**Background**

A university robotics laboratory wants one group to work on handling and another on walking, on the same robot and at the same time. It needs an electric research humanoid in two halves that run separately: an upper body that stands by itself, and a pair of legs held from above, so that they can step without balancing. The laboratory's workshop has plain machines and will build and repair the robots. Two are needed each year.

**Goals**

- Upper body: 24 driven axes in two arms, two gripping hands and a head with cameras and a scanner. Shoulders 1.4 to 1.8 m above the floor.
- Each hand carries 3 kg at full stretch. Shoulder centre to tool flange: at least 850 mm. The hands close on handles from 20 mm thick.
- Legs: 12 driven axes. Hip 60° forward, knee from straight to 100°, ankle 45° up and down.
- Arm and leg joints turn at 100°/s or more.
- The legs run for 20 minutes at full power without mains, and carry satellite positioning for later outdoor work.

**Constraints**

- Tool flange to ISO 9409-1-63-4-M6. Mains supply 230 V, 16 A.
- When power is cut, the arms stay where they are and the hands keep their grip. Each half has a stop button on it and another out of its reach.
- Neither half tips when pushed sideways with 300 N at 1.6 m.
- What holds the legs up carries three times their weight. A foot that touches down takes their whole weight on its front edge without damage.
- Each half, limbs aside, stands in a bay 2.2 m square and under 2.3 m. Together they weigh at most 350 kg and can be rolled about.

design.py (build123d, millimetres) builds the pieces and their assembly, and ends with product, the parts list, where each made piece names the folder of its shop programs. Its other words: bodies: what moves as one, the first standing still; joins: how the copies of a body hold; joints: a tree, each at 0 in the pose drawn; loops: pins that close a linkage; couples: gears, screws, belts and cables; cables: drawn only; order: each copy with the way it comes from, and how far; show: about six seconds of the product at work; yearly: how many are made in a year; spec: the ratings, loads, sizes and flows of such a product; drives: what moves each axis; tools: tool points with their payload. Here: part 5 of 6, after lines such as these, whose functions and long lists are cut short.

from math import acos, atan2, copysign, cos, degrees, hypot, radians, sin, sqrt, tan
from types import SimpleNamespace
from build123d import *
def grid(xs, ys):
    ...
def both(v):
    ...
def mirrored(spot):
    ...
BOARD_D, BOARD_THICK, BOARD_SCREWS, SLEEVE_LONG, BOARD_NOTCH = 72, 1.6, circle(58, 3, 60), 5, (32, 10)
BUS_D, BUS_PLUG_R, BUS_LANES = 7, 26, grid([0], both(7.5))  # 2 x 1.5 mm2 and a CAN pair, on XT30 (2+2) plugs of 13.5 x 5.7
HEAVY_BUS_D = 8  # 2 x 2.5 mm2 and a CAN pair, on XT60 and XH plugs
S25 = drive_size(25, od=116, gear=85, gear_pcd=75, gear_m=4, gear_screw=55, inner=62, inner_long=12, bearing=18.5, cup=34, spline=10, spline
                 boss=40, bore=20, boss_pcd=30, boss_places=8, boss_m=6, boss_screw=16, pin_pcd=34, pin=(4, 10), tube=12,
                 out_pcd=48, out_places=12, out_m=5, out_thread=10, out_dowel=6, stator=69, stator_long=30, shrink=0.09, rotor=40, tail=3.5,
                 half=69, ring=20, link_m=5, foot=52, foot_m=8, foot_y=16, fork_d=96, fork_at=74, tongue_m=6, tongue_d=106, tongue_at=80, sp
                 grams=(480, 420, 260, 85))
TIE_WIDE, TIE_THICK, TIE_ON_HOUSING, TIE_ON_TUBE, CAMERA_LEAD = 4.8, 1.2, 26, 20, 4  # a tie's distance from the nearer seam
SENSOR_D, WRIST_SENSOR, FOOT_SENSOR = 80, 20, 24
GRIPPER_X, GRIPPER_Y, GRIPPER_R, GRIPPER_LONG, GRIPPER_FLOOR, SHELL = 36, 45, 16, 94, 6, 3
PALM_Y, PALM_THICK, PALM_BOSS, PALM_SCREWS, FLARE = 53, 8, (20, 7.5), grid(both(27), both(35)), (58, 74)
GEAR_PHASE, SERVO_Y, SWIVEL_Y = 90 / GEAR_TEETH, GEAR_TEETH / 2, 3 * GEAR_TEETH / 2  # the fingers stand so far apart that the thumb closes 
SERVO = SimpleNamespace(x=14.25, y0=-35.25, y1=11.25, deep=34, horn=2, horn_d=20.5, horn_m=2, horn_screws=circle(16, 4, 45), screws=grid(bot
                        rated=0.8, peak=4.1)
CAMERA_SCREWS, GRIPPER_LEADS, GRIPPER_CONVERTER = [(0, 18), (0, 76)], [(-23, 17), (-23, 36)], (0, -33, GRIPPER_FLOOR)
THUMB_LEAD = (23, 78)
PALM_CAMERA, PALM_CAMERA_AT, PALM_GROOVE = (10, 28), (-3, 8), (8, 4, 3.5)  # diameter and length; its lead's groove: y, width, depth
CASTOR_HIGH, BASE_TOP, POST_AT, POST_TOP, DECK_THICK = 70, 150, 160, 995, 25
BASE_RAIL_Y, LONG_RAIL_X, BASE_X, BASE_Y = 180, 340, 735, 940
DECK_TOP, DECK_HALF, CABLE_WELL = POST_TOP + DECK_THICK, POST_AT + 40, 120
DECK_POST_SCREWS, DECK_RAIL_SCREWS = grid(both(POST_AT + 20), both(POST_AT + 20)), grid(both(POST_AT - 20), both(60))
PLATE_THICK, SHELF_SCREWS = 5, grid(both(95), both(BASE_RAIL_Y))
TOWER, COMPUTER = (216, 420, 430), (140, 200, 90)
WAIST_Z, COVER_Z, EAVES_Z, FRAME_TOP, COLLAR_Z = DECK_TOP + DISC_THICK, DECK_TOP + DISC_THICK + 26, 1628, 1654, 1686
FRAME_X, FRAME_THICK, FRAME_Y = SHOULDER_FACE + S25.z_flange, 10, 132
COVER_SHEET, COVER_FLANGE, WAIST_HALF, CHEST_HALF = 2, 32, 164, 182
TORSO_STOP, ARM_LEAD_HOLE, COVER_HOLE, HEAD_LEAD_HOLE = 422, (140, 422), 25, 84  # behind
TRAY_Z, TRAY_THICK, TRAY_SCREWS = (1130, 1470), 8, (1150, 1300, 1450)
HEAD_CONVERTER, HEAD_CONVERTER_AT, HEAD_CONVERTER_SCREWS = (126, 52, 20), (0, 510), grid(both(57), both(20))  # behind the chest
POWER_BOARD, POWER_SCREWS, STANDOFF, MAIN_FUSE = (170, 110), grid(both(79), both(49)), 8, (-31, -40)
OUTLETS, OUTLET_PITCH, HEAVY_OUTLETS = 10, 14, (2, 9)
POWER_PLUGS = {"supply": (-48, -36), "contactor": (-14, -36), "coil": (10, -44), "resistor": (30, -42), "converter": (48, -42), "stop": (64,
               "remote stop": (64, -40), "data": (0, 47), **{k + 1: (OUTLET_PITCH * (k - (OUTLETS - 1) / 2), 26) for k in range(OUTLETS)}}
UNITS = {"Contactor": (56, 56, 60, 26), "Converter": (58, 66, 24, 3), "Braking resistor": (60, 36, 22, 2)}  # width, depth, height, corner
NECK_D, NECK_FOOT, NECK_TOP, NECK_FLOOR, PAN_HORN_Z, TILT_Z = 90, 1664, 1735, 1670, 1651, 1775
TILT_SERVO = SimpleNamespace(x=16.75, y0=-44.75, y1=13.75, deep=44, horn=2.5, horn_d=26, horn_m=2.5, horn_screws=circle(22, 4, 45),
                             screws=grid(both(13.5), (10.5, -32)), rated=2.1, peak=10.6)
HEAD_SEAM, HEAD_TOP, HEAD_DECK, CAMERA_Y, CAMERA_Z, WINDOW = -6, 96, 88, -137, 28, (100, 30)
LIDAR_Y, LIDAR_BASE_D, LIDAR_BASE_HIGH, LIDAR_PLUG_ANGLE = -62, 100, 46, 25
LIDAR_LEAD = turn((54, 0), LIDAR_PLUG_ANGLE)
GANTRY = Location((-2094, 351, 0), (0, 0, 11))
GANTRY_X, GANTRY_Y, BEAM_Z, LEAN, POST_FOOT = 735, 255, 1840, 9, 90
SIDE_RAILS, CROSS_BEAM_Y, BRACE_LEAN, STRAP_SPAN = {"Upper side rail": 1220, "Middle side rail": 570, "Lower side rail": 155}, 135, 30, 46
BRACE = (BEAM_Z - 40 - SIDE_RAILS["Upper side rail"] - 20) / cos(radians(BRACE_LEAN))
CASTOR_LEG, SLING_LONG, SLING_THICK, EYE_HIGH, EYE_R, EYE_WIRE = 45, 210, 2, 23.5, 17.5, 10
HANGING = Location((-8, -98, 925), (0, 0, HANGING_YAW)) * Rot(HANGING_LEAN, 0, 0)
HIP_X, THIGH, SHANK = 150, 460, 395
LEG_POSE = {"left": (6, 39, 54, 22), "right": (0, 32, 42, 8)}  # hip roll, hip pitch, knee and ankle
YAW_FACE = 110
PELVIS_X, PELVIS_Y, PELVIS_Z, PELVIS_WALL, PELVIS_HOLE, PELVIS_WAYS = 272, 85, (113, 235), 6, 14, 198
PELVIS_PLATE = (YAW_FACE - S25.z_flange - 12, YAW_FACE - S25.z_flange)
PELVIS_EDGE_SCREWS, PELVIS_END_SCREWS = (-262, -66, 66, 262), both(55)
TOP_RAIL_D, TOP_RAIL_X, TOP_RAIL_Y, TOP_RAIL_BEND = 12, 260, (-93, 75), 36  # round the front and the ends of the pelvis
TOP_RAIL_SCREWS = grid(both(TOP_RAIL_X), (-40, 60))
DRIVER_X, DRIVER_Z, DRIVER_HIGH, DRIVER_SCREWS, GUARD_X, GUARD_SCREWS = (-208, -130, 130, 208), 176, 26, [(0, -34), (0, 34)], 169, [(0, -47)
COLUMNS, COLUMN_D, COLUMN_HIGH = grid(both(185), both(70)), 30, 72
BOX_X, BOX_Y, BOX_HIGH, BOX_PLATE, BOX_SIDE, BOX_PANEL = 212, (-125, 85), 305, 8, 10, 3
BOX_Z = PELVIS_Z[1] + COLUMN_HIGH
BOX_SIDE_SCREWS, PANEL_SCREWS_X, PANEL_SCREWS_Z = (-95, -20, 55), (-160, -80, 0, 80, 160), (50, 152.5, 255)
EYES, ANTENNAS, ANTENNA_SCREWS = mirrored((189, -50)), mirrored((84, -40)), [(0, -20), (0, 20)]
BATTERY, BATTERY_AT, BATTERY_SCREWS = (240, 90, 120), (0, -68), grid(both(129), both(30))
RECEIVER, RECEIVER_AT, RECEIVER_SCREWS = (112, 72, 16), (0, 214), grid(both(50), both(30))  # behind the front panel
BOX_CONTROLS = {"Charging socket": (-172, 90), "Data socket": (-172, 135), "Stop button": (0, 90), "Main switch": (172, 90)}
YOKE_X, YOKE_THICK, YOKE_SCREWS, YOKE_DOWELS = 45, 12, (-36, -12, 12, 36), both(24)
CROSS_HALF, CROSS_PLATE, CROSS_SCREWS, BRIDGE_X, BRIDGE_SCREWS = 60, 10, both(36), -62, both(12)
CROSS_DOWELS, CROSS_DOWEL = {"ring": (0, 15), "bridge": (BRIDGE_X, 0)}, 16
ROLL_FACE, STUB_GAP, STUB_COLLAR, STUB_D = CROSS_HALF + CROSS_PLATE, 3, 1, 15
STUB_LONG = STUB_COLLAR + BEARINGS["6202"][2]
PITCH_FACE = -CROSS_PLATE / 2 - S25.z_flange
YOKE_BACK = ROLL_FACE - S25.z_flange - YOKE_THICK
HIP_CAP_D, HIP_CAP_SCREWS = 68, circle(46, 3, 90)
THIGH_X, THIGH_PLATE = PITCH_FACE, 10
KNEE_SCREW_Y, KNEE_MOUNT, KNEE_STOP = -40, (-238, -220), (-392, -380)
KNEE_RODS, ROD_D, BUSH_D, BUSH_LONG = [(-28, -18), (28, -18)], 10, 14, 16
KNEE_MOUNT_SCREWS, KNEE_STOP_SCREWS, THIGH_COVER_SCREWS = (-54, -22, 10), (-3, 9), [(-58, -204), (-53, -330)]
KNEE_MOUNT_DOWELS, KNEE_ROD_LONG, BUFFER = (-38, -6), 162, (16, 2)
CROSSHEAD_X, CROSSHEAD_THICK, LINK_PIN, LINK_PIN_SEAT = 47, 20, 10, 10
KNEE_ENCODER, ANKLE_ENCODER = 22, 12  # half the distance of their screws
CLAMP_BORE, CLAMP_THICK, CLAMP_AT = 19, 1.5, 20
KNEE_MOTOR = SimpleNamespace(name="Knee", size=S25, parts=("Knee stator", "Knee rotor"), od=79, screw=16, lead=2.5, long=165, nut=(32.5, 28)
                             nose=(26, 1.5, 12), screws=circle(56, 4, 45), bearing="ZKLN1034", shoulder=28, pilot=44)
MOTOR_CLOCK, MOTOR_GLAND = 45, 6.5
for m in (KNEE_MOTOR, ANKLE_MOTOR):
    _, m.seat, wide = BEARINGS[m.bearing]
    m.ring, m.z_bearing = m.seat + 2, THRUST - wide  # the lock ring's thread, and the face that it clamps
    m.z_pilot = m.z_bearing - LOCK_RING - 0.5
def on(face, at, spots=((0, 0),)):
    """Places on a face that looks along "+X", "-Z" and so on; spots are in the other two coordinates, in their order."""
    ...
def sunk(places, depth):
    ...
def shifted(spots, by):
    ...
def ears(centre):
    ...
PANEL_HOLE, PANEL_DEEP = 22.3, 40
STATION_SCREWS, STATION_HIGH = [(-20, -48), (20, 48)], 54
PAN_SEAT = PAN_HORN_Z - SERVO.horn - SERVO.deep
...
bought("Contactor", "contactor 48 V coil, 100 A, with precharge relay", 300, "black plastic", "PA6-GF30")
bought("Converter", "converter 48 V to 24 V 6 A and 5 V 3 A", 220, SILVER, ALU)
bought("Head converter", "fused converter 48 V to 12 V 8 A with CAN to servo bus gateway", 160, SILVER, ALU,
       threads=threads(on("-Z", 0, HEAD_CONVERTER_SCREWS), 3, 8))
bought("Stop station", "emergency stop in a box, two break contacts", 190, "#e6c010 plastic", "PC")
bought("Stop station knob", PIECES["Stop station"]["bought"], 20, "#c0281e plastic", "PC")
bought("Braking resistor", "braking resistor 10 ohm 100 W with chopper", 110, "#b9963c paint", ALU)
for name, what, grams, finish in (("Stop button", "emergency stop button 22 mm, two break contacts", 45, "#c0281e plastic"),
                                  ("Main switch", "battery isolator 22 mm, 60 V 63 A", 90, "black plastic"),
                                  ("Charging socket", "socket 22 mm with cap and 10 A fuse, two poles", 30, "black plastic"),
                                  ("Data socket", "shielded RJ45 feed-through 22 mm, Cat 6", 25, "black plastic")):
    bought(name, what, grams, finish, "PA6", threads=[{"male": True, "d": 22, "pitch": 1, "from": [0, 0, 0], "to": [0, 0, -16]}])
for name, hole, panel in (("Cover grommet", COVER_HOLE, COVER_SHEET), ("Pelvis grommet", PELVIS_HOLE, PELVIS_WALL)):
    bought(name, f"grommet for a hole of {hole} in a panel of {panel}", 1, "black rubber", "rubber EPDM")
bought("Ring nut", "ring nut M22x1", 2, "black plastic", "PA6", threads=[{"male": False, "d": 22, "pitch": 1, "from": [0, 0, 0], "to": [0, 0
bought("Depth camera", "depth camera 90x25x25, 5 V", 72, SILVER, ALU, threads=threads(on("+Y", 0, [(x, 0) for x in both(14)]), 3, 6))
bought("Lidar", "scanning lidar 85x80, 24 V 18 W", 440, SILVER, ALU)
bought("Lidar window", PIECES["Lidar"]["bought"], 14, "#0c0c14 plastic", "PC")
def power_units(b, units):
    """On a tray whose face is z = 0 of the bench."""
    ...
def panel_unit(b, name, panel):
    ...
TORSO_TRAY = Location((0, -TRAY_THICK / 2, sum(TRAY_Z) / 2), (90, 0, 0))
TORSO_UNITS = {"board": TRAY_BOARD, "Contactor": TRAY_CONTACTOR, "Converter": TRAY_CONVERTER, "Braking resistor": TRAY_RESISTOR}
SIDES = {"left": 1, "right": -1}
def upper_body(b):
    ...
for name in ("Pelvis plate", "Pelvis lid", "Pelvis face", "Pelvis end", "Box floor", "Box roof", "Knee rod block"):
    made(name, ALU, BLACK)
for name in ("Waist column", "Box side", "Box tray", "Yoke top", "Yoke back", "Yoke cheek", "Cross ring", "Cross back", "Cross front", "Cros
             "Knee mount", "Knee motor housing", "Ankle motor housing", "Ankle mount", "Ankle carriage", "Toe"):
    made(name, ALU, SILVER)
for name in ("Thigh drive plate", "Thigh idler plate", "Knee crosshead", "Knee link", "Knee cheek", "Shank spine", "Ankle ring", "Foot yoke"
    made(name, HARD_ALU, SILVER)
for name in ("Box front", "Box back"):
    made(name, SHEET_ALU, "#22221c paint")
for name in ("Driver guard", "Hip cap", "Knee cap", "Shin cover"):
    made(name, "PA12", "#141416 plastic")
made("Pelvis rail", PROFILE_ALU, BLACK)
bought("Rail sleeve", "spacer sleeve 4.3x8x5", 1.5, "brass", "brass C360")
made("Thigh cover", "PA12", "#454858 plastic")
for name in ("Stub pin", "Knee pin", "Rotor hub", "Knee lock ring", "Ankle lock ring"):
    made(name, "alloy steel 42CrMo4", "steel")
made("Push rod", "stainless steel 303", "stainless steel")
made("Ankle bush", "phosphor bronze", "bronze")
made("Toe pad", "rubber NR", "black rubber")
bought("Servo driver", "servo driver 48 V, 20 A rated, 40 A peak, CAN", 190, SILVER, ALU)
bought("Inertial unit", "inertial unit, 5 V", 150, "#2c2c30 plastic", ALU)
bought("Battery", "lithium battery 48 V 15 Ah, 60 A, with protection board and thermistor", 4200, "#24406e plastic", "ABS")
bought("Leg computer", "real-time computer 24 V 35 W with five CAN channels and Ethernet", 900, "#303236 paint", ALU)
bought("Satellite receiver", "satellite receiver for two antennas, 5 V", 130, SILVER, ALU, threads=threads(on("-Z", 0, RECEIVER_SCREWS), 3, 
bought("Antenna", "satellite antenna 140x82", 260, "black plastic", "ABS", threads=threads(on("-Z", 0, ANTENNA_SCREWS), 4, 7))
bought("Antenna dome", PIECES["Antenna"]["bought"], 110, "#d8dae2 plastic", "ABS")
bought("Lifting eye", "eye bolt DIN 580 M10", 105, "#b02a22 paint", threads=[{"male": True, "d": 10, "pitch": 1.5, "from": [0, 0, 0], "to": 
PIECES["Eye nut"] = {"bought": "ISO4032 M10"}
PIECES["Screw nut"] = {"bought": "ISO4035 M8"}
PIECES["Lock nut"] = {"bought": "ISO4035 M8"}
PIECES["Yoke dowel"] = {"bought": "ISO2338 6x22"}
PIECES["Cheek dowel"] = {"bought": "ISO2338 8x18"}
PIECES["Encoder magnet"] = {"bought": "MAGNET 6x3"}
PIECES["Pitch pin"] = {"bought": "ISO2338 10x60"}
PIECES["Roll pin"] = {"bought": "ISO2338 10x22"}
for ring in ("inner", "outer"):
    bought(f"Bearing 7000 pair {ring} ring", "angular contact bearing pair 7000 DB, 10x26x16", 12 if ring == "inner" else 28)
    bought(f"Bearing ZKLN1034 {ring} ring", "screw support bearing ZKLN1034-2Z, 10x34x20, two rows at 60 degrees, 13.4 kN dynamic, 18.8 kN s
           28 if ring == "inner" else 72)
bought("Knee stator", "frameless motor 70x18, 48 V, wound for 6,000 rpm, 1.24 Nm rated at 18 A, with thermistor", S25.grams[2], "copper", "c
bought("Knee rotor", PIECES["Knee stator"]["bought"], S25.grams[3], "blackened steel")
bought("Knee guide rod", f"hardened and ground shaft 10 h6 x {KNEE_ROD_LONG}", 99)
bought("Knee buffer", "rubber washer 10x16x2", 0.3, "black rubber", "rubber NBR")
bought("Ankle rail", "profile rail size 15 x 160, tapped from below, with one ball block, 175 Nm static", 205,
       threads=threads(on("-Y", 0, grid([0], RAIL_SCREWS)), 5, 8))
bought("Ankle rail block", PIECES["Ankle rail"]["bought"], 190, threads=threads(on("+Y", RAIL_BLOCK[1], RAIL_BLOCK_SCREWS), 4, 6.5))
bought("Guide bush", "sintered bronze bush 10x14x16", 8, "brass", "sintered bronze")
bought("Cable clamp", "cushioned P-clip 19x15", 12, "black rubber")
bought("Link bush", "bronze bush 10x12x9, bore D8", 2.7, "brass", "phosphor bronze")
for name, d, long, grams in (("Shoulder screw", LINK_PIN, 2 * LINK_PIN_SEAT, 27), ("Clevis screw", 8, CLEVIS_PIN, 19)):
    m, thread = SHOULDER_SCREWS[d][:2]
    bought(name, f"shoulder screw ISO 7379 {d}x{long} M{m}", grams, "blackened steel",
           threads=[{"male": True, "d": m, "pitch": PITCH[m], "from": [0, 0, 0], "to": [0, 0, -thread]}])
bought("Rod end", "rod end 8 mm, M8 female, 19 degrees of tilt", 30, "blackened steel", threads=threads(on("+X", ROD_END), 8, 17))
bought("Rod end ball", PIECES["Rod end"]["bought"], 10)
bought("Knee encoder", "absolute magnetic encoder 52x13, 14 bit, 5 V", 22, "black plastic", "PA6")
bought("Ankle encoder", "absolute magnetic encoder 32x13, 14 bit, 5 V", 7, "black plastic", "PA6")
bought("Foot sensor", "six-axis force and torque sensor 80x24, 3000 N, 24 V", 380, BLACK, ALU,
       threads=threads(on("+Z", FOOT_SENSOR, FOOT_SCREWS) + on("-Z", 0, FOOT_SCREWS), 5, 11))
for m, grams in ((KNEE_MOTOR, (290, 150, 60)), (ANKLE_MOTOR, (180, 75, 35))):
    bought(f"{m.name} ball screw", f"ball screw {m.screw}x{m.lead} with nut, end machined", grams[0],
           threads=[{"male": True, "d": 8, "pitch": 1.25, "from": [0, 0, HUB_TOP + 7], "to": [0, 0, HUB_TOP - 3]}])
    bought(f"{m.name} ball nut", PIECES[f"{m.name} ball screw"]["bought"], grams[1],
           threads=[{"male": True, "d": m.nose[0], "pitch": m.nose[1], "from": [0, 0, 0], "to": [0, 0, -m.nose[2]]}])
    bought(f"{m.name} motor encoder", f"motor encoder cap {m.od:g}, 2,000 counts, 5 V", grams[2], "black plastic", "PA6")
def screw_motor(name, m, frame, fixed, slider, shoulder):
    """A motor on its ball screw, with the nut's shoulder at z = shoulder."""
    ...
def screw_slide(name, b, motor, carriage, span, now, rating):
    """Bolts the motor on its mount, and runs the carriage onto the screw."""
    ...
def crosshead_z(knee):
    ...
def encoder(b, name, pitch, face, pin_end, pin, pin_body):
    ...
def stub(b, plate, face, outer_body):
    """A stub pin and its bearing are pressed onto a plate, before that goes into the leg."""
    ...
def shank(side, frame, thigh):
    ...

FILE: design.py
def leg(side, b, yaw):
    """From the yaw drive's output down; b is the pelvis's bench."""
    n, (out, pitch, knee, _) = lambda text: f"{side} {text}", LEG_POSE[side]
    hip = b.frame * Pos(SIDES[side] * HIP_X, 0, 0)
    cross = hip * Rot(0, -out, 0)
    thigh = cross * Rot(-pitch, 0, 0)
    y = b.at(hip, n("hip yoke"))
    top = Bench(n("yoke top"), hip, y.body)
    bar = top.fit("Yoke top")
    for face, at, side_way in (("+Y", YOKE_BACK - 12, BACK), ("-Y", YOKE_FRONT + 12, FRONT)):
        for place in on(face, at, [(x, sum(YOKE_Z) / 2) for x in YOKE_DOWELS]):
            top.fit("Yoke dowel", side_way, 20, place, press=bar)
    y.take(top, DOWN, 15)
    bolt_output(y, yaw)

    roll = rotary_drive(n("hip roll"), S25, 160, "flange", hip * Location((0, ROLL_FACE, 0), (90, 0, 0)), y.body, n("hip cross"),
                        (-55, 45) if side == "right" else (-45, 55), out, 0 if side == "left" else -120)
    close_drive(roll, S25)
    roll.at(hip).fit("Yoke back", FRONT, 90)
    roll.screws("M5x20", on("+Z", S25.z_flange + YOKE_THICK, S25.flange_screws))
    c, bridge, front = (Bench(n(name), cross, n("hip cross")) for name in ("hip cross", "cross bridge", "cross front"))
    parts = {"ring": c.fit("Cross ring"), "bridge": bridge.fit("Cross bridge")}
    for (name, part), bench in zip(parts.items(), (c, bridge)):
        for face, v in (("+Y", 1), ("-Y", -1)):
            bench.dowels(5, CROSS_DOWEL, on(face, v * (CROSS_HALF - CROSS_DOWEL / 2), [CROSS_DOWELS[name]]), part)
    bearings = [stub(front, front.fit("Cross front"), on("-Y", -ROLL_FACE)[0], y.body)[1],
                stub(bridge, parts["bridge"], on("-X", BRIDGE_X - 5)[0], n("thigh"))[1]]
    c.fit("Cross back", BACK, 15)
    c.screws("M5x16", on("+Y", ROLL_FACE - 5.5, [(0, z) for z in CROSS_SCREWS]))
    roll.at(cross).take(c, FRONT, 15)
    bolt_output(roll, roll)
    c = roll.at(cross, c.body)
    drive = rotary_drive(n("hip pitch"), S25, 100, "flange", cross * Pos(PITCH_FACE, 0, 0) * Plane.YZ.location, c.body, n("thigh"), (-70, 25), -pitch, 180)
    close_drive(drive, S25)
    c.take(drive, LEFT, 140)
    c.at(drive.frame).screws("M5x18", on("+Z", S25.z_flange + CROSS_PLATE, S25.flange_screws))
    c.take(bridge, FRONT, 15)
    c.screws("M5x16", on("+Y", ROLL_FACE - 5.5, [(BRIDGE_X, z) for z in BRIDGE_SCREWS]), 150)
    c.take(front, FRONT, 15)
    c.screws("M5x16", on("-Y", 5.5 - ROLL_FACE, [(0, z) for z in CROSS_SCREWS] + [(BRIDGE_X, z) for z in BRIDGE_SCREWS]))
    y.take(roll, BACK, 15)
    y.screws("M5x25", on("+Y", YOKE_BACK + YOKE_THICK, [(x, sum(YOKE_Z) / 2) for x in YOKE_SCREWS]))
    y.fit("Yoke cheek", FRONT, 15, glue=bearings[0][0])  # outer rings slide into their seats, in retaining compound
    y.screws("M5x20", on("-Y", YOKE_FRONT - CROSS_PLATE, [(x, sum(YOKE_Z) / 2) for x in YOKE_SCREWS]))
    cap = y.at(hip * on("-Y", YOKE_FRONT - CROSS_PLATE)[0])
    cap.fit("Hip cap", UP, 10)
    cap.screws("M3x12", on("+Z", 5, HIP_CAP_SCREWS))

    t, z = Bench(n("leg"), thigh, n("thigh")), crosshead_z(knee)
    mount = t.fit("Knee mount")
    for s, face in ((1, "+X"), (-1, "-X")):
        t.dowels(6, 18, on(face, s * (THIGH_X - 10), [(v, sum(KNEE_MOUNT) / 2) for v in KNEE_MOUNT_DOWELS]), mount)
    rods = [t.fit("Knee guide rod", DOWN, 20, Pos(*spot, KNEE_STOP[1] - 8), press=mount) for spot in KNEE_RODS]
    x = Bench(n("knee crosshead"), thigh * Pos(0, 0, z), n("knee crosshead"))
    crosshead = x.fit("Knee crosshead")
    for spot in KNEE_RODS:
        x.fit("Guide bush", UP, 25, Pos(*spot, -BUSH_LONG / 2), press=crosshead)
    motor = screw_motor(n("knee"), KNEE_MOTOR, thigh * Pos(0, KNEE_SCREW_Y, KNEE_MOUNT[1]) * Rot(0, 0, MOTOR_CLOCK), t.body, x.body,
                        z + CROSSHEAD_THICK / 2 - KNEE_MOUNT[1])
    screw_slide(n("knee"), t, motor, x, (crosshead_z(110), crosshead_z(0)), z, (2800, 4800, 250))
    stop = Bench(n("knee stop"), thigh, t.body)
    end = stop.fit("Knee rod block")
    for spot in KNEE_RODS:
        stop.fit("Knee buffer", UP, 10, Pos(*spot, KNEE_STOP[1]), glue=end)
    t.take(stop, DOWN, 20)
    JOINS.extend([end, rod, "press"] for rod in rods)
    low = shank(side, thigh * Pos(0, 0, -THIGH) * Rot(knee, 0, 0), thigh)
    t.take(low, DOWN, 130)
    for s, out in ((1, "+X"), (-1, "-X")):
        t.at(x.frame, x.body).fit("Shoulder screw", (s, 0, 0), 40, on(out, s * (CROSSHEAD_X - LINK_PIN_SEAT), [(KNEE_SCREW_Y, 0)])[0])
    joint(n("knee"), "hinge", t.body, low.body, low.frame, (0, 110), knee, RIGHT)

    def plate(bench, s, name, seats):
        out, at = "+X" if s > 0 else "-X", s * (THIGH_X + THIGH_PLATE)
        JOINS.extend([bearing[0], copy, "glue"] for copy in [bench.fit(name, (s, 0, 0), 20)] for bearing in seats)
        places = on(out, at, [(v, sum(KNEE_MOUNT) / 2) for v in KNEE_MOUNT_SCREWS])
        if s == SIDES[side]:  # the rearmost screw on the outside holds the cables too
            bench.fit("Cable clamp", (s, 0, 0), 15, places[-1])
            places[-1] *= Pos(0, 0, CLAMP_THICK)
        bench.screws("M6x20", places)
        bench.screws("M5x20", on(out, at, [(v, sum(KNEE_STOP) / 2) for v in KNEE_STOP_SCREWS]))

    plate(t, 1, "Thigh drive plate", [low.bearings[1]])
    b.at(thigh).take(t, RIGHT, 15)
    t = b.at(thigh, t.body)
    bolt_output(t, drive)
    plate(t, -1, "Thigh idler plate", [low.bearings[-1], bearings[1]])
    t.fit("Thigh cover", FRONT, 60)
    for s, out in ((1, "+X"), (-1, "-X")):
        t.screws("tapping 2.9x16", on(out, s * (THIGH_X + THIGH_PLATE), THIGH_COVER_SCREWS))
    s = SIDES[side]
    outside, inside = (thigh * Pos(0, 0, -THIGH) * Rot(0, 0, 90 - 90 * v) * Pos(THIGH_X + THIGH_PLATE, 0, 0) * Plane.YZ.location for v in (s, -s))
    knee_encoder = encoder(t, "Knee encoder", KNEE_ENCODER, outside, STUB_LONG - STUB_GAP - THIGH_PLATE, low.stubs[s], low.body)
    t.at(inside).fit("Knee cap", UP, 15)
    t.at(inside).screws("M3x8", on("+Z", 3, mirrored((KNEE_ENCODER, 0))))
    return SimpleNamespace(yoke=y, cross=c, thigh=t, shank=low, yaw=yaw, roll=roll, pitch=drive, motors=[motor, *low.motors], knee_encoder=knee_encoder)


BOX_TRAY = Location((0, sum(BOX_Y) / 2 - TRAY_THICK / 2, BOX_Z + sum(BOX_TRAY_SCREWS) / 2), (90, 0, 0))


def lower_body():
    b = Bench("lower body", GANTRY * HANGING, "stands")
    b.fit("Pelvis plate")
    b.legs, yaws = {}, {}
    for side, s in SIDES.items():
        d = yaws[side] = rotary_drive(f"{side} hip yaw", S25, 100, "flange", b.frame * Pos(s * HIP_X, 0, YAW_FACE) * FLIP * Rot(0, 0, 90 - 90 * s), "stands",
                                      f"{side} hip yoke", (-60, 50) if s > 0 else (-50, 60), clock=60)
        close_drive(d, S25)
        b.take(d, UP, 90)
        b.at(d.frame).screws("M5x20", on("+Z", S25.z_flange + 12, S25.flange_screws))
    for side in SIDES:
        b.legs[side] = leg(side, b, yaws[side])

    x = Bench("box", b.frame * Pos(0, 0, BOX_Z), "stands")
    x.fit("Box floor")
    for spot in COLUMNS:
        x.fit("Waist column", DOWN, 10, Pos(*spot, -COLUMN_HIGH))
    x.screws("M8x20", on("+Z", BOX_PLATE, COLUMNS))
    lid = Bench("pelvis lid", b.frame, "stands")
    lid.fit("Pelvis lid")
    lid.step([put("Rail sleeve", b.frame * place, "stands") for place in on("+Z", PELVIS_LID[1], TOP_RAIL_SCREWS)], UP, 10)
    lid.fit("Pelvis rail", UP, 10, Pos(0, 0, PELVIS_LID[1] + SLEEVE_LONG + TOP_RAIL_D / 2))
    lid.screws("button M4x25", on("+Z", PELVIS_LID[1] + SLEEVE_LONG + TOP_RAIL_D, TOP_RAIL_SCREWS))
    x.take(lid, DOWN, 25)
    x.at(b.frame).screws("M8x20", on("-Z", PELVIS_LID[0], COLUMNS))
    x.fit("Battery", UP, 10, Pos(*BATTERY_AT, BOX_PLATE))
    x.screws("M5x10", on("+Z", BOX_PLATE + 3, shifted(BATTERY_SCREWS, BATTERY_AT)))
    tray = Bench("box tray", b.frame * BOX_TRAY, "stands")
    tray.fit("Box tray")
    power_units(tray, BOX_UNITS)
    back = tray.at(tray.frame * Pos(0, 0, -TRAY_THICK) * FLIP)
    back.fit("Leg computer", UP, 10)
    back.screws("M4x10", on("+Z", 3, BOX_COMPUTER_SCREWS))
    r = Bench("box roof", x.frame * Pos(0, 0, BOX_HIGH), "stands")
    r.fit("Box roof", at=Pos(0, 0, -BOX_PLATE))
    b.eyes = []
    for spot, (_, _, along) in zip(EYES, slings()):
        eye = r.at(r.frame * Pos(*spot) * toward(way(HANGING.inverse(), along)))
        b.eyes.append(eye.fit("Lifting eye", UP, 25))
        eye.fit("Eye nut", DOWN, 20, Pos(0, 0, -BOX_PLATE) * FLIP)
    for at in ANTENNAS:
        r.pair(["Antenna", "Antenna dome"], "stands", UP, 10, Pos(*at))
        r.screws("M4x14", on("-Z", -BOX_PLATE, shifted(ANTENNA_SCREWS, at)))
    for k, yaw in enumerate((0, 180)):
        side = x.at(x.frame * Pos(0, sum(BOX_Y) / 2, 0) * Rot(0, 0, yaw) * Pos(BOX_X - BOX_SIDE, 0, 0) * Plane.YZ.location)
        side.fit("Box side", UP, 10)
        if not k:
            x.take(tray, LEFT, 10)
            x.take(r, UP, 10)
        side.screws("button M4x20", on("+Z", BOX_SIDE, grid([y - sum(BOX_Y) / 2 for y in BOX_SIDE_SCREWS], (BOX_PLATE / 2, BOX_HIGH - BOX_PLATE / 2)) + [(0, z)
                for z in BOX_TRAY_SCREWS]))
    for name, face in (("Box front", Location((0, BOX_Y[0], 0), (90, 0, 0))), ("Box back", Pos(0, BOX_Y[1], 0) * Rot(0, 0, 180) * Rot(90, 0, 0))):
        panel = x.at(x.frame * face)
        unit = Bench(name.lower(), panel.frame, "stands")
        unit.fit(name)
        if name == "Box front":
            unit.fit("Satellite receiver", DOWN, 10, Pos(*RECEIVER_AT) * FLIP)
            unit.screws("button M3x8", on("+Z", BOX_PANEL, shifted(RECEIVER_SCREWS, RECEIVER_AT)))
        else:
            for control, spot in BOX_CONTROLS.items():
                panel_unit(unit.at(panel.frame * Pos(*spot, BOX_PANEL)), control, BOX_PANEL)
        panel.take(unit, UP, 50)
        panel.screws("button M4x10", on("+Z", BOX_PANEL, panel_screws()))

    faces = [b.at(b.frame * Rot(0, 0, yaw) * Location((0, -PELVIS_Y, 0), (90, 0, 0))) for yaw in (0, 180)]
    for face in faces:
        wall = face.fit("Pelvis face", UP, 10)
        for v in both(GUARD_X):
            face.fit("Pelvis grommet", UP, 15, Pos(v, PELVIS_WAYS, PELVIS_WALL), snap=wall)
        face.screws("button M5x16", on("+Z", PELVIS_WALL, [(v, sum(PELVIS_PLATE) / 2) for v in PELVIS_EDGE_SCREWS]))
    b.take(x, UP, 30)
    for face, drivers in zip(faces, (DRIVER_X, DRIVER_X[1:3])):
        face.screws("button M4x16", on("+Z", PELVIS_WALL, [(v, sum(PELVIS_LID) / 2) for v in PELVIS_EDGE_SCREWS]))
        for v in drivers:
            face.fit("Servo driver", UP, 10, Pos(v, DRIVER_Z, PELVIS_WALL))
            face.screws("M4x10", on("+Z", PELVIS_WALL + 4, shifted(DRIVER_SCREWS, (v, DRIVER_Z))))
        for v in both(GUARD_X):
            face.fit("Driver guard", UP, 35, Pos(v, DRIVER_Z, PELVIS_WALL))
            face.screws("M4x12", on("+Z", PELVIS_WALL + 6, shifted(GUARD_SCREWS, (v, DRIVER_Z))), 35)
    b.faces = faces
    faces[0].fit("Inertial unit", UP, 10, Pos(0, DRIVER_Z, PELVIS_WALL))
    faces[0].screws("M4x8", on("+Z", PELVIS_WALL + 3, ears((0, DRIVER_Z))))
    for yaw in (0, 180):
        end = b.at(b.frame * Rot(0, 0, yaw) * Pos(PELVIS_X, 0, 0) * Plane.YZ.location)
        wall = end.fit("Pelvis end", UP, 15)
        end.fit("Pelvis grommet", UP, 15, Pos(0, PELVIS_WAYS, PELVIS_WALL), snap=wall)
        end.screws("button M5x16", on("+Z", PELVIS_WALL, [(v, sum(PELVIS_PLATE) / 2) for v in PELVIS_END_SCREWS]))
    return b


def slings():
    """For each sling, in the gantry's frame: the middle of its lower eye, the foot of its upper eye on the plate under the front cross beam, and its direction."""
    found = []
    for (x, y), inward in zip(EYES, (1, -1)):
        low = (HANGING * Pos(x, y, BOX_Z + BOX_HIGH + EYE_HIGH)).position
        rise, depth = BEAM_Z - 40 - EYE_PLATE_THICK - EYE_HIGH - low.Z, -CROSS_BEAM_Y - low.Y
        along = inward * sqrt((SLING_LONG + 2 * EYE_R) ** 2 - rise**2 - depth**2)
        found.append((low, Vector(low.X + along, -CROSS_BEAM_Y, BEAM_Z - 40 - EYE_PLATE_THICK), Vector(along, depth, rise).normalized()))
    return found


def toward(v):
    return Rot(0, 0, degrees(atan2(*tuple(v)[1::-1])))


# ======================================================================= STANDS, PUT TOGETHER

for name in MEMBERS:
    made(name, PROFILE_ALU, SILVER)
for name in ("Joining plate", "Rail plate", "Corner plate", "Shelf"):
    made(name, SHEET_ALU, SILVER)
made("Winch rail plate", ALU, SILVER)
made("Eye plate", ALU, SILVER)
made("Deck", ALU, "#3a3634 paint")
made("Castor bracket", "mild steel S235", "zinc steel")
bought("Slot nut", "slot nut M8 for 8 mm slots", 13, "zinc steel", threads=threads(on("+Z", -4.3), 8, 6.7))
bought("Angle bracket", "die-cast angle bracket 42x42 for 8 mm slots", 45, SILVER, "aluminium A380")
bought("Brace strap", "angle strap 150 degrees for 8 mm slots", 42, SILVER, ALU)
bought("Castor", "swivel castor 52 mm with brake, M8 stem, 80 kg", 210, "zinc steel",
       threads=[{"male": True, "d": 8, "pitch": 1.25, "from": [0, 0, 0], "to": [0, 0, 10.5]}])
bought("Castor wheel", PIECES["Castor"]["bought"], 50, "#c9c5bc plastic", "PA6")
bought("Tower case", "power unit in an earthed tower case, with switch, 16 A fuse and fan, 230 V to 48 V 40 A", 14000, "#121214 paint")
bought("Mains plug", "mains plug 230 V 16 A, three pins", 70, "black plastic", "PVC")
bought("Earth lug", "ring terminal M8 for 2.5 mm2, toothed to bite through anodising", 3, "brass", "brass C260")
bought("Pedestal computer", "fanless computer 24 V 60 W with five CAN channels, USB and two Ethernet ports", 2900, "#c4bca8 paint", ALU)
bought("Winch", "hand winch with worm and brake, 250 kg", 2900, "#e4e4e0 paint")
bought("Pulley block", "pulley block 60 mm for 4 mm rope", 480, "blackened steel")
bought("Rope hook", "snap hook 7x97 with screw gate, 350 kg", 70, "#b02a22 paint")
bought("Beam eye", "eye bolt DIN 580 M10, 170 kg at a slant", 105, "zinc steel",
       threads=[{"male": True, "d": 10, "pitch": 1.5, "from": [0, 0, 0], "to": [0, 0, -17]}])
bought("Sling", "webbing band 30x2, 1,000 kg", 14, "#b7a9cf fabric", "fabric")

ALONG_X, ALONG_Y = Plane.YZ.location, Plane((0, 0, 0), LEFT, BACK).location  # a member's z along that axis, its y up


def frame_up(b, members, fittings, bare=()):
    """Members get their slot nuts first. fittings: (name, place, the places on the members' faces that its screws go into); bare: more places for nuts."""
    spots = [place * spot for _, place, screws in fittings for spot in screws] + list(bare)
    for name, place, side in members:
        m, g = MEMBERS[name], Bench(f"{b.name} member {len(b.steps)}", b.frame * place, b.body)
        g.fit(name)
        nuts = []
        for spot in spots:
            inside = (place.inverse() * spot * Pos(0, 0, -6)).position
            if abs(inside.X) < m.w / 2 and abs(inside.Y) < m.h / 2 and 10 < inside.Z < m.long - 10:
                nuts.append(put("Slot nut", b.frame * Plane(spot.position, way(place, UP), way(spot, UP)).location, b.body))
        if nuts:
            g.step(nuts, UP, m.long + 30)
        b.take(g, side, 60 if name == "Brace" else 20)
    for name, place, screws in fittings:
        f = b.at(b.frame * place)
        f.fit(name, tuple(sum((Vector(way(spot, UP)) for spot in screws), Vector()).normalized()), 15)
        size, thick = ("button M8x20", WINCH_PLATE_THICK) if name in ("Winch rail plate", "Eye plate") else ("button M8x16", PLATE_THICK)
        f.screws(size, sunk(screws, -thick),
                 *{"Angle bracket": (45, [0, 0, 60]), "Rail plate": (70, [0, 0, -120]), "Winch": (40, way(GANTRY, (250, 0, 0)))}.get(name, ()))


PLUG_AT, EARTH_AT = Location((150, -900, 0), (0, 0, 180)), on("+Y", DECK_HALF, [(20 - POST_AT, 400)])[0]
FLOOR_STATION = Pos(-450, -1400, 0)  # on its lead, out of the arms' reach
TOWER_AT, COMPUTER_AT = Pos(0, 10, BASE_TOP + PLATE_THICK), Pos(20, 30, BASE_TOP + PLATE_THICK + TOWER[2] + 10)

def pedestal():
    b, rail_z, top_z = Bench("pedestal", Location(), "stands"), BASE_TOP - 40, POST_TOP - 40
    members = [("Base long rail", Pos(-LONG_RAIL_X, -BASE_Y, rail_z) * ALONG_Y, None)]
    members += [("Base middle rail", Pos(20 - LONG_RAIL_X, y, rail_z) * ALONG_X, UP) for y in both(BASE_RAIL_Y)]
    members += [("Base long rail", Pos(LONG_RAIL_X, -BASE_Y, rail_z) * ALONG_Y, RIGHT)]
    members += [("Base end rail", Pos(x, y, rail_z) * ALONG_X, UP) for x, y in grid((-BASE_X, LONG_RAIL_X + 20), both(BASE_RAIL_Y))]
    members += [("Post packer", Pos(x - 40, POST_AT - 20, rail_z) * ALONG_X, FRONT) for x in both(POST_AT)]
    quarters = [Rot(0, 0, 90 * k) for k in range(4)]
    members += [("Pedestal post", q * Pos(POST_AT, POST_AT, BASE_TOP), UP) for q in quarters]
    members += [("Pedestal rail", q * Pos(40 - POST_AT, POST_AT, top_z) * ALONG_X, UP) for q in quarters]
    # A bracket in each slot of each corner: a castor bends its outrigger up with 110 N m, and the four brackets hold 240
    fittings = [("Angle bracket", Plane((x + 20 * sx, y + 20 * sy, rail_z + slot), (sx, 0, 0), (0, sy, 0)).location, BRACKET_SCREWS)
                for slot in both(20) for x, y in grid(both(LONG_RAIL_X), both(BASE_RAIL_Y)) for sx, sy in grid(both(1), both(1))]
    fittings += [("Angle bracket", Plane((sx * DECK_HALF, y, BASE_TOP), (sx, 0, 0), UP).location, BRACKET_SCREWS) for sx, y in grid(both(1), both(BASE_RAIL_Y))]
    for face, sx in grid([q * Location((0, -DECK_HALF, 0), (90, 0, 0)) for q in quarters[::2]], both(1)):
        fittings += [("Joining plate", face * at, on("+Z", 0, JOINING_SCREWS))
                     for at in (Pos(sx * POST_AT, BASE_TOP), Pos(sx * (POST_AT - 40), top_z) * Rot(0, 0, 90))]
    fittings += [("Joining plate", Location((x, POST_AT - 40, BASE_TOP), (90, 0, 0)), on("+Z", 0, JOINING_SCREWS)) for x in both(POST_AT)]
    fittings += [("Shelf", Pos(0, 0, BASE_TOP), on("+Z", 0, SHELF_SCREWS))]
    castors = on("-Z", CASTOR_HIGH, grid(both(BASE_X - 35), both(BASE_RAIL_Y)) + grid(both(LONG_RAIL_X), both(BASE_Y - 35)))
    frame_up(b, members, fittings, castors + on("+Z", POST_TOP, DECK_RAIL_SCREWS) + [EARTH_AT])
    for place in castors:
        b.pair(["Castor", "Castor wheel"], b.body, DOWN, 20, place * FLIP)
    b.fit("Deck", UP, 10, Pos(0, 0, POST_TOP))
    b.screws("M8x35", on("+Z", POST_TOP + 14, DECK_POST_SCREWS), 50)
    b.screws("M8x25", on("+Z", POST_TOP + 14, DECK_RAIL_SCREWS), 40)
    tower = put("Tower case", TOWER_AT, b.body)
    b.steps.append({"put": [tower], "path": [[0, 0, 10], [0, -460, 0]]})
    JOINS.append([tower, "Shelf-1", "rests"])
    b.fit("Pedestal computer", FRONT, 360, COMPUTER_AT, rests=tower)
    b.fit("Mains plug", UP, 10, PLUG_AT)
    b.pair(["Stop station", "Stop station knob"], b.body, UP, 10, FLOOR_STATION)
    b.at(EARTH_AT).fit("Earth lug", UP, 10)
    b.at(EARTH_AT).screws("button M8x12", on("+Z", 1.5))
    return b


WINCH_AT = Location((20 - GANTRY_X, -100, SIDE_RAILS["Middle side rail"] + 20))
PULLEYS = [Location((-20 - GANTRY_X, -CROSS_BEAM_Y, BEAM_Z + 40)), Location((105, -CROSS_BEAM_Y, BEAM_Z + 40))]

POST_STATION = Plane((-GANTRY_X - 40, GANTRY_Y, BEAM_Z - 40), FRONT, LEFT).location * Rot(0, 0, -LEAN) * Pos(0, -400)  # out of the legs' reach


def gantry():
    b, top, inner = Bench("gantry", GANTRY, "stands"), BEAM_Z - 40, GANTRY_X - 40
    foot_y = GANTRY_Y + (top - POST_FOOT) * tan(radians(LEAN))
    members = [("Long beam", Pos(-GANTRY_X - 40, -GANTRY_Y, BEAM_Z) * ALONG_X, None)]
    members += [("Side beam", Pos(x, 40 - GANTRY_Y, BEAM_Z) * ALONG_Y, BACK) for x in both(GANTRY_X)]
    members += [("Long beam", Pos(-GANTRY_X - 40, GANTRY_Y, BEAM_Z) * ALONG_X, BACK)]
    members += [("Cross beam", Pos(-inner, y, BEAM_Z) * ALONG_X, UP) for y in both(CROSS_BEAM_Y)]
    members += [("Gantry post", Pos(x, t * foot_y, POST_FOOT) * Rot(0, 0, 90 - 90 * t) * Rot(LEAN, 0, 0), DOWN) for x, t in grid(both(GANTRY_X), both(1))]
    fittings, cores_at = [], []
    for s in both(1):
        members += [(name, Pos(s * (inner + 20), -side_rail_half(z), z) * ALONG_Y, (s, 0, 0)) for name, z in SIDE_RAILS.items()]
        for t in both(1):
            rail_top = SIDE_RAILS["Upper side rail"] + 20
            brace = Pos(s * (inner + 20 / cos(radians(BRACE_LEAN))), t * CROSS_BEAM_Y, rail_top) * Rot(0, 0, -90 * s) * Rot(BRACE_LEAN, 0, 0)
            members += [("Brace", brace, (0, t, 0))]
            fittings += [("Brace strap", Pos(s * inner, t * CROSS_BEAM_Y, rail_top) * Rot(0, 0, 90 + 90 * s), brace_strap_screws())]
            fittings += [("Angle bracket", Plane((s * inner, t * CROSS_BEAM_Y + 20 * u, BEAM_Z + 20), (-s, 0, 0), (0, u, 0)).location, BRACKET_SCREWS)
                         for u in both(1)]
            joint_at = brace * Pos(0, 0, BRACE + 20 / cos(radians(BRACE_LEAN)) - STRAP_SPAN / 2)
            fittings += [("Rail plate", Plane(joint_at.position - Vector(0, 20 * t, 0), way(brace, UP), (0, -t, 0)).location, on("+Z", 0, STRAP_SCREWS))]
            for z in SIDE_RAILS.values():
                if (s, z) == (-1, SIDE_RAILS["Middle side rail"]):  # turned over at one end
                    plate = Plane((WINCH_PLATE_THICK * (t < 0) - inner, t * (side_rail_half(z) + 40 / cos(radians(LEAN))), z), (0, t, 0), (t, 0, 0)).location
                    fittings += [("Winch rail plate", plate, on(*(("+Z", 0) if t > 0 else ("-Z", WINCH_PLATE_THICK)), WINCH_PLATE_SCREWS))]
                    continue
                fittings += [("Rail plate", Plane((s * inner, t * (side_rail_half(z) + 20 / cos(radians(LEAN)) - STRAP_SPAN / 2), z), BACK,
                                                  (-s, 0, 0)).location, on("+Z", 0, STRAP_SCREWS))]
            corner = Plane((s * (GANTRY_X + 40 + PLATE_THICK * (s != t)), t * GANTRY_Y, top), (0, t, 0), (t, 0, 0)).location  # turned over at two corners
            face = ("+Z", 0) if s == t else ("-Z", PLATE_THICK)
            fittings += [("Corner plate", corner, on(*face, CORNER_SLOTS))]
            cores_at += [corner * spot for spot in on(*face, CORNER_CORES)]
            shoe = Pos(s * GANTRY_X, t * (foot_y - CASTOR_LEG * tan(radians(LEAN))), CASTOR_HIGH) * Rot(0, 0, 90 - 90 * s)
            fittings += [("Castor bracket", shoe, on("+X", 40, [(y, z + POST_FOOT - CASTOR_HIGH) for y, z in CASTOR_SCREWS]))]
    fittings += [("Winch", WINCH_AT, on("+Z", 0, WINCH_SCREWS)), *[("Pulley block", place, on("+Z", 0, PULLEY_SCREWS)) for place in PULLEYS]]
    eyes = [Pos(foot) * toward(along) * FLIP for _, foot, along in slings()]
    fittings += [("Eye plate", Pos(foot.X, foot.Y, top) * FLIP, on("+Z", 0, EYE_PLATE_SCREWS)) for _, foot, _ in slings()]
    frame_up(b, members, fittings, [POST_STATION * spot for spot in on("+Z", 0, STATION_SCREWS)])
    station = b.at(b.frame * POST_STATION)
    station.pair(["Stop station", "Stop station knob"], b.body, UP, 10)
    station.screws("button M8x16", on("+Z", PLATE_THICK, STATION_SCREWS))
    b.screws("button M8x25", sunk(cores_at, -PLATE_THICK))
    for name, place, _ in fittings:
        if name == "Castor bracket":
            b.pair(["Castor", "Castor wheel"], b.body, DOWN, 20, place)
            nut = put("Lock nut", b.frame * place * Pos(0, 0, PLATE_THICK), b.body)
            b.steps.append({"put": [nut], "path": [[0, 0, 7], way(b.frame * place, (-70, 0, 0))]})
    b.eyes = [b.fit("Beam eye", DOWN, 20, place) for place in eyes]
    return b


# ======================================================================= THE WHOLE

floor = Bench("floor", Location(), "stands", ORDER)
floor.take(pedestal())
UPPER = upper_body(floor)
FRAME = gantry()
floor.take(FRAME, UP, 100)
LOWER = lower_body()
floor.at(GANTRY).take(LOWER, FRONT, 900)
for (low, _, along), eyes in zip(slings(), zip(LOWER.eyes, FRAME.eyes)):
    sling = put("Sling", GANTRY * Plane(low + along * EYE_R, along.cross(Vector(UP) + Vector(way(HANGING, UP))).cross(along), along).location, "stands")
    ORDER.append({"put": [sling], "in_place": "tied"})
    JOINS.extend([sling, eye, "tie"] for eye in eyes)
HOOK_SEAT = PLACES["Lifting eye"][1] * Pos(0, 0, EYE_HIGH) * Rot(0, -30, 0) * Pos(0, 0, EYE_R - EYE_WIRE / 2 - HOOK_WIRE / 2 - 0.1)
HOOK = HOOK_SEAT * Rot(0, 28, 0) * Rot(0, 0, 90)
ORDER.append({"put": [put("Rope hook", HOOK, "stands")], "path": [way(HOOK_SEAT, (0, 0, -12)), way(HOOK, (-300, 0, 0))]})
JOINS.append(["Rope hook-1", LOWER.eyes[1], "linked"])


# ======================================================================= CABLES

GREY_LEAD, EARTH_LEAD, DATA_LEAD, WIRE_ROPE = "#d0d0cc plastic", "#9aa81e plastic", "#d8a818 plastic", "steel"

# For each cable, the points that it passes from one plug, hole, tie or clamp to the next. A loop over joints is a tenth longer, or more,
# than the cable would be if it were drawn taut round the links at the worst ends of their ranges
WAYS = {
    "torso contactor": [[(-34, 13, 95)]],
    "torso coil": [[]],
    "torso converter": [[]],
    "torso resistor": [[]],
    "mains": [[(98, -654, 6), (52, -428, 22)]],
    "earth": [[(-100, 239, 467)]],
    "torso supply": [[], [(-38, -80, 1257)]],
    "computer supply": [[], []],
    "torso data": [[(-26, 142, 765)], [(-12, -59, 1266)]],
    "torso stop": [[(29, -34, 1461)]],
    "floor stop": [[], [(-132, -77, 523)], []],
    "head bus": [[(-49, -86, 1442), (-16, -118, 1501)]],
    "pan servo": [[(36, 24, 1580)]],
    "tilt servo": [[(-2, 66, 1626)], [(4, 93, 1718), (6, 70, 1752)]],
    "lidar": [[], [], [(26, 98, 1770), (45, -25, 1794)]],
    "depth camera": [[], [], [(32, 97, 1774), (47, -25, 1785)]],
    "left shoulder 1 drive": [[(26, -69, 1468), (15, -28, 1525), (12, 59, 1577), (26, 87, 1614), (47, 77, 1638)]],
    "left shoulder 2 drive": [[(80, -69, 1455), (119, -25, 1484)], [(165, 191, 1478), (195, 167, 1420), (202, 79, 1406), (195, -31, 1470)]],
    "left elbow drive": [[(240, 28, 1422), (246, -44, 1385), (316, -129, 1418), (390, -139, 1415)]],
    "left shoulder 3 drive": [[(80, -108, 1431), (136, -38, 1482)], [(180, 210, 1492), (226, 219, 1424), (241, 137, 1389), (240, 52, 1440)]],
    "left forearm roll drive": [[(95, -70, 1453), (132, -27, 1481)], [(206, 200, 1472), (259, 127, 1460), (219, -7, 1526), (259, -66, 1547)],
                                [(344, -103, 1482), (383, -121, 1485), (412, -106, 1504), (414, -69, 1508), (400, -41, 1482)],
                                [(437, -45, 1396), (521, -55, 1315), (547, -121, 1276), (504, -183, 1288)]],
    "left wrist pitch drive": [[(538, -265, 1295), (526, -379, 1313)]],
    "left wrist roll drive": [[(414, -382, 1314), (313, -389, 1297)]],
    "spread servo": [[]],
    "wrist sensor": [[(-55, -12, 5)]],
    "thumb": [[(17, -21, 64), (19, 12, 75)], [(48, 27, 100)]],
    "first finger": [[(-16, -28, 56), (-17, -17, 54), (-20, -14, 43)], [(-65, -12, 55), (-55, 1, 90)]],
    "second finger": [[(-61, -44, 62), (-37, -58, 100)]],
    "palm camera": [[]],
    "left gripper": [[(241, -431, 1283), (146, -457, 1279)]],
    "left camera": [[], [(67, 41, 1219), (105, 67, 1377)], [(177, 197, 1453), (227, 122, 1431), (228, -10, 1511), (262, -63, 1537)],
                    [(338, -108, 1480), (378, -124, 1489), (403, -95, 1505), (398, -53, 1488)], [(429, -59, 1417), (547, -55, 1280)],
                    [(438, -226, 1361), (433, -308, 1291)], [(433, -508, 1363), (384, -557, 1375)], [(215, -525, 1406), (177, -565, 1471), (136, -552, 1507)]],
    "right shoulder 1 drive": [[(-78, -71, 1465), (-81, 38, 1494)]],
    "right shoulder 2 drive": [[(-71, -73, 1452), (-122, -24, 1484)], [(-158, 225, 1466), (-174, 191, 1381), (-190, 100, 1410)]],
    "right elbow drive": [[(-248, -122, 1471), (-275, -188, 1430), (-332, -166, 1376)]],
    "right shoulder 3 drive": [[(-77, -96, 1432), (-141, -41, 1480)], [(-180, 198, 1471), (-221, 150, 1411), (-206, 4, 1400), (-229, -54, 1442)]],
    "right forearm roll drive": [[(-98, -71, 1455), (-138, -25, 1481)], [(-192, 257, 1479), (-277, 247, 1544), (-296, 123, 1566)],
                                 [(-331, 69, 1460), (-308, 87, 1428), (-273, 77, 1417), (-260, 41, 1421), (-283, 5, 1420)],
                                 [(-246, -110, 1234), (-352, -163, 1202)]],
    "right wrist pitch drive": [[(-351, -187, 1216), (-323, -295, 1248)]],
    "right wrist roll drive": [[(-338, -368, 1320), (-311, -439, 1296), (-325, -489, 1355)]],
    "right gripper": [[(-323, -497, 1316), (-261, -451, 1243), (-200, -378, 1290)]],
    "right camera": [[(12, 114, 793)], [(-67, 41, 1219), (-105, 67, 1376)], [(-160, 253, 1501), (-247, 252, 1543), (-282, 121, 1559)],
                     [(-321, 65, 1456), (-292, 71, 1424), (-263, 51, 1415), (-261, 16, 1420), (-289, -8, 1418)], [(-321, -21, 1360), (-318, -17, 1177)],
                     [(-377, -216, 1263), (-391, -263, 1271)], [(-492, -433, 1354), (-442, -485, 1368)],
                     [(-274, -447, 1401), (-234, -487, 1466), (-194, -472, 1501)]],
    "box contactor": [[(-74, 34, 94)]],
    "box coil": [[(-41, -3, 76)]],
    "box converter": [[(-18, -14, 70), (57, 29, 68)]],
    "box resistor": [[]],
    "battery": [[]],
    "box supply": [[(-174, -64, 409), (-168, -95, 455)]],
    "charging": [[]],
    "left hip roll drive": [[(-108, -90, 491)], [], [], [(13, 18, 0), (25, 95, -56), (49, 165, 40)]],
    "left hip pitch drive": [[(-94, -91, 492)], [], [], [(-19, -27, -76), (48, 34, -172)]],
    "left ankle drivers": [[(-81, -91, 493)], [], [(73, -22, 236), (120, -57, 209), (157, -69, 200)], [(167, -122, 199), (150, -141, 198), (124, -139, 197)]],
    "left knee driver": [[(-71, -98, 489)], [], [(47, 29, 242), (66, 44, 217)], [(170, 127, 199), (151, 146, 199), (124, 141, 197)]],
    "left hip yaw drive": [[(-54, -91, 487)], [], [(65, 16, 245)]],
    "left second ankle driver": [[(169, -153, 176)]],
    "left knee motor": [[(244, 136, 162)], [(225, -137, -234), (181, -107, -210)]],
    "left ankle a motor": [[(249, -153, 161), (300, -104, 163)], [(263, -141, -242), (259, -82, -365)]],
    "left ankle b motor": [[(238, -140, 172)], [(276, -137, -264), (262, -98, -351), (198, -113, -393)]],
    "left knee encoder": [[(48, 71, 446)], [(91, 39, 212), (158, 66, 192)], [(354, -11, 190)], []],
    "left pitch encoder": [[(55, 94, -128), (38, 76, -258)]],
    "left roll encoder": [[(72, 57, -22), (45, 80, -19)]],
    "left foot sensor": [[(0, 75, -47)]],
    "right hip roll drive": [[(-127, -91, 492)], [], [], [(0, 28, 36), (-13, 92, -36)]],
    "right hip pitch drive": [[(-136, -90, 492)], [], [], [(8, -8, -52), (-28, 22, -170), (-137, 66, -153)]],
    "right ankle drivers": [[(-150, -91, 492)], [], [(-76, -43, 217)], [(-164, -125, 197), (-146, -142, 196), (-123, -138, 196)]],
    "right knee driver": [[(-156, -98, 488)], [], [(-36, 27, 244), (-61, 43, 194)], [(-179, 143, 208), (-154, 170, 208), (-120, 159, 202)]],
    "right hip yaw drive": [[(-178, -90, 491)], [], [(-60, -4, 245)]],
    "right second ankle driver": [[(-169, -153, 176)]],
    "right knee motor": [[(-244, 136, 162)], [(-201, -107, -255), (-159, -82, -224)]],
    "right ankle a motor": [[(-243, -152, 160), (-293, -115, 160)], [(-238, -111, -288), (-215, -64, -375), (-155, -77, -422)]],
    "right ankle b motor": [[(-240, -139, 172)], [(-244, -49, -368), (-209, -73, -426)]],
    "right knee encoder": [[(-48, 71, 446)], [(-88, 34, 226), (-156, 67, 202)], [(-353, -12, 190)], []],
    "right pitch encoder": [[(-53, 98, -135), (-42, 77, -257)]],
    "right roll encoder": [[(-72, 57, -22), (-46, 80, -20)]],
    "right foot sensor": [[(0, 75, -47)]],
    "leg computer supply": [[(139, -70, 492)], [(109, 50, 473)]],
    "box data": [[(-55, -102, 499)], [(-39, 46, 441), (-25, 70, 479)]],
    "box command": [[(83, 61, 512), (144, 21, 461)]],
    "command": [[(-2007, 429, 1460), (-2105, 537, 1780), (-2063, 530, 1900)], [(-1453, 669, 1890), (-1451, 792, 1870)], [(-1470, 1070, 60)],
                [(10, 1040, 3)], [(110, 380, 250), (70, 270, 620)]],
    "box stop": [[(-30, -75, 466)], [(-16, 5, 438)]],
    "post stop": [[(-48, -72, 470), (-37, -58, 450)], [(-28, 34, 408)], [(-31, 204, 389), (-65, 327, 916)], [(-712, 570, 880)]],
    "inertial unit": [[(4, 48, 423)], []],
    "receiver": [[], [(36, 43, 467)]],
    "right antenna": [[(-43, -97, 575)]],
    "left antenna": [[]],
}


def lead(b, name, d, *stops, finish="black rubber"):
    """Its points are in the frame of b; of those in a loop over a joint, half go with each end."""
    parts = [stops[0]]
    for before, after, points in zip(stops, stops[1:], WAYS[name]):
        half = (len(points) + 1) // 2
        parts += [via(b.at(body=before[-1][0]), *points[:half]), via(b.at(body=after[0][0]), *points[half:]), after]
    cable(d, *parts, finish=finish)


def bus(drive, lane):
    """Two bus cables lie side by side in a drive's grommet: lane 0 comes in, lane 1 goes on."""
    return plug(drive.at(drive.port), (*BUS_LANES[lane], BUS_PLUG_R - drive.size.r), UP, drive.size.r - BUS_PLUG_R)


def wire_tray(tray, units, half):
    """Joins the power board to the units beside it, and gives the function that finds a terminal by its name or an outlet by its number."""

    def terminal(name, offset=(0, 0)):
        if name in UNITS:
            return plug(tray, (*shifted([offset], units[name])[0], UNITS[name][2]), UP)
        return plug(tray, (*shifted([POWER_PLUGS[name]], units["board"])[0], STANDOFF + BOARD_THICK), UP, 20)

    for d, name, unit, offset in ((7, "contactor", "Contactor", (-8, 0)), (3, "coil", "Contactor", (12, 8)), (4, "converter", "Converter", (-18, 22)),
                                  (4, "resistor", "Braking resistor", (0, 0))):
        lead(tray, f"{half} {name}", d, terminal(name), terminal(unit, offset))
    return terminal


def wire_gripper(g):
    """Gives the end of the bus cable."""
    inlet = lambda hole, y, z: plug(g, (-18, GRIPPER_LEADS[hole][0] + y, GRIPPER_LEADS[hole][1] + z), LEFT, GRIPPER_X - 17)
    on_top = lambda x: plug(g, (x, GRIPPER_CONVERTER[1], GRIPPER_FLOOR + 40), UP)
    lead(g, "spread servo", 2, on_top(0), plug(g, (0, SERVO_Y + SERVO.y0, 60), FRONT))
    lead(g, "wrist sensor", 3, inlet(0, 0, -3.5), plug(g, (-SENSOR_D / 2, 0, -5), LEFT))
    wall = lambda s, y, z: through(g, (s * (GRIPPER_X - SHELL / 2), y, z), (s, 0, 0), SHELL)
    starts = ((on_top(15), wall(1, *THUMB_LEAD)), (on_top(-16), wall(-1, *shifted([GRIPPER_LEADS[1]], (3, 0))[0])), (inlet(1, -3, 0),))
    for (name, _, _), finger, start in zip(finger_seats(""), g.fingers, starts):
        lead(g, name, 2, *start, plug(finger, (14, 10, 18), BACK))
    groove = (PALM_CAMERA_AT[0] + 4, PALM_GROOVE[0], GRIPPER_LONG + PALM_THICK - PALM_GROOVE[2] / 2)
    lead(g, "palm camera", 1.6, plug(g, groove, RIGHT, GRIPPER_X - groove[0]), plug(g, (GRIPPER_X + 8, PALM_GROOVE[0], 70), UP))
    return inlet(0, 0, 2)


def wire_upper_body():
    b, tower, computer, head, neck = floor, floor.at(TOWER_AT), floor.at(COMPUTER_AT), UPPER["head"], UPPER["neck"]
    terminal = wire_tray(b.at(TORSO_TRAY), TORSO_UNITS, "torso")
    socket = lambda k: plug(computer, (20 * k, COMPUTER[1] / 2, 35), BACK)
    well = lambda x, y: through(b, (x, y, DECK_TOP), UP, 70)
    lead(b, "mains", 8, plug(b.at(PLUG_AT), (0, -24, 9), FRONT), plug(tower, (35, -TOWER[1] / 2, 32), FRONT))
    lead(b, "earth", 3.5, plug(tower, (-70, TOWER[1] / 2, 330), BACK), plug(b.at(EARTH_AT), (0, -20, 2.5), FRONT), finish=EARTH_LEAD)
    lead(b, "torso supply", 9, plug(tower, (-80, 120, TOWER[2] + 10), UP), well(-20, -30), terminal("supply"))
    lead(b, "computer supply", 4, socket(-1), well(20, -30), terminal("Converter", (18, -22)))
    lead(b, "torso data", 7, socket(-2), well(-35, -20), terminal("data"))
    lead(b, "torso stop", 4, terminal("stop"), plug(b, (0, FRAME_Y + COVER_SHEET - PANEL_DEEP, COVER_Z + TORSO_STOP), FRONT))
    lead(b, "floor stop", 4, plug(b.at(FLOOR_STATION), (0, 34, 12), BACK), through(b, (-130, -500, 2), BACK, 500), well(35, -20), terminal("remote stop"))

    wide, high, deep = HEAD_CONVERTER
    converter = b.at(Pos(0, deep / 2 - FRAME_Y, COVER_Z + HEAD_CONVERTER_AT[1]))
    pan_servo = lambda x: plug(b, (x, -SERVO.y0, PAN_SEAT + 16), BACK)
    roof_hole = lambda x, y: through(b, (x, HEAD_LEAD_HOLE + y, 1645), UP, 12)
    lead(b, "head bus", HEAVY_BUS_D, terminal(HEAVY_OUTLETS[0]), plug(converter, (0, 0, -high / 2), DOWN))
    lead(b, "pan servo", 2.5, plug(converter, (wide / 4, deep / 2, 0), BACK), pan_servo(6))
    lead(b, "tilt servo", 2.5, pan_servo(-6), roof_hole(0, -5), plug(neck, (4, TILT_SERVO.x, TILT_Z - 18), BACK))
    lead(b, "lidar", 5, socket(0), well(0, 35), roof_hole(-4, 2), plug(head, (LIDAR_LEAD[0], LIDAR_LEAD[1] + LIDAR_Y, HEAD_TOP + LIDAR_BASE_HIGH + 8), DOWN, 68))
    lead(b, "depth camera", 4, socket(1), well(15, 35), roof_hole(4, 2), plug(head, (39, CAMERA_Y, CAMERA_Z), BACK))

    for side, s in SIDES.items():
        drives, hand, ties = UPPER[side], UPPER[f"{side} hand"], UPPER[f"{side} ties"]
        outlets = (6, 7, 8, 10) if s > 0 else (5, 4, 3, 1)
        hole = lambda x, z: through(b, (s * (ARM_LEAD_HOLE[0] + x), FRAME_Y + 1, COVER_Z + ARM_LEAD_HOLE[1] + z), BACK, 8)
        lead(b, drives[0].name, BUS_D, terminal(outlets[0]), bus(drives[0], 0))
        lead(b, drives[1].name, BUS_D, terminal(outlets[1]), hole(-4, 4), bus(drives[1], 0))
        lead(b, drives[2].name, BUS_D, terminal(outlets[2]), hole(4, 4), bus(drives[2], 0))
        lead(b, drives[4].name, BUS_D, terminal(outlets[3]), hole(4, -4), ties[0][BUS_D], ties[1][BUS_D], bus(drives[4], 0))
        for k in (3, 5, 6):
            lead(b, drives[k].name, BUS_D, bus(drives[k - 1], 1), bus(drives[k], 0))
        lead(b, f"{side} gripper", BUS_D, bus(drives[6], 1), wire_gripper(hand))
        lead(b, f"{side} camera", CAMERA_LEAD, socket(2.5 + s / 2), well(s * 35, 20), hole(-4, -4), *(tie[CAMERA_LEAD] for tie in ties),
             plug(hand, (GRIPPER_X + 12, 0, 34), RIGHT), finish=GREY_LEAD)


HIP_BUNDLE = ((330, 0, 110), (335, 30, -30), (170, 125, -120))  # two points beside the pelvis, and one behind the thigh
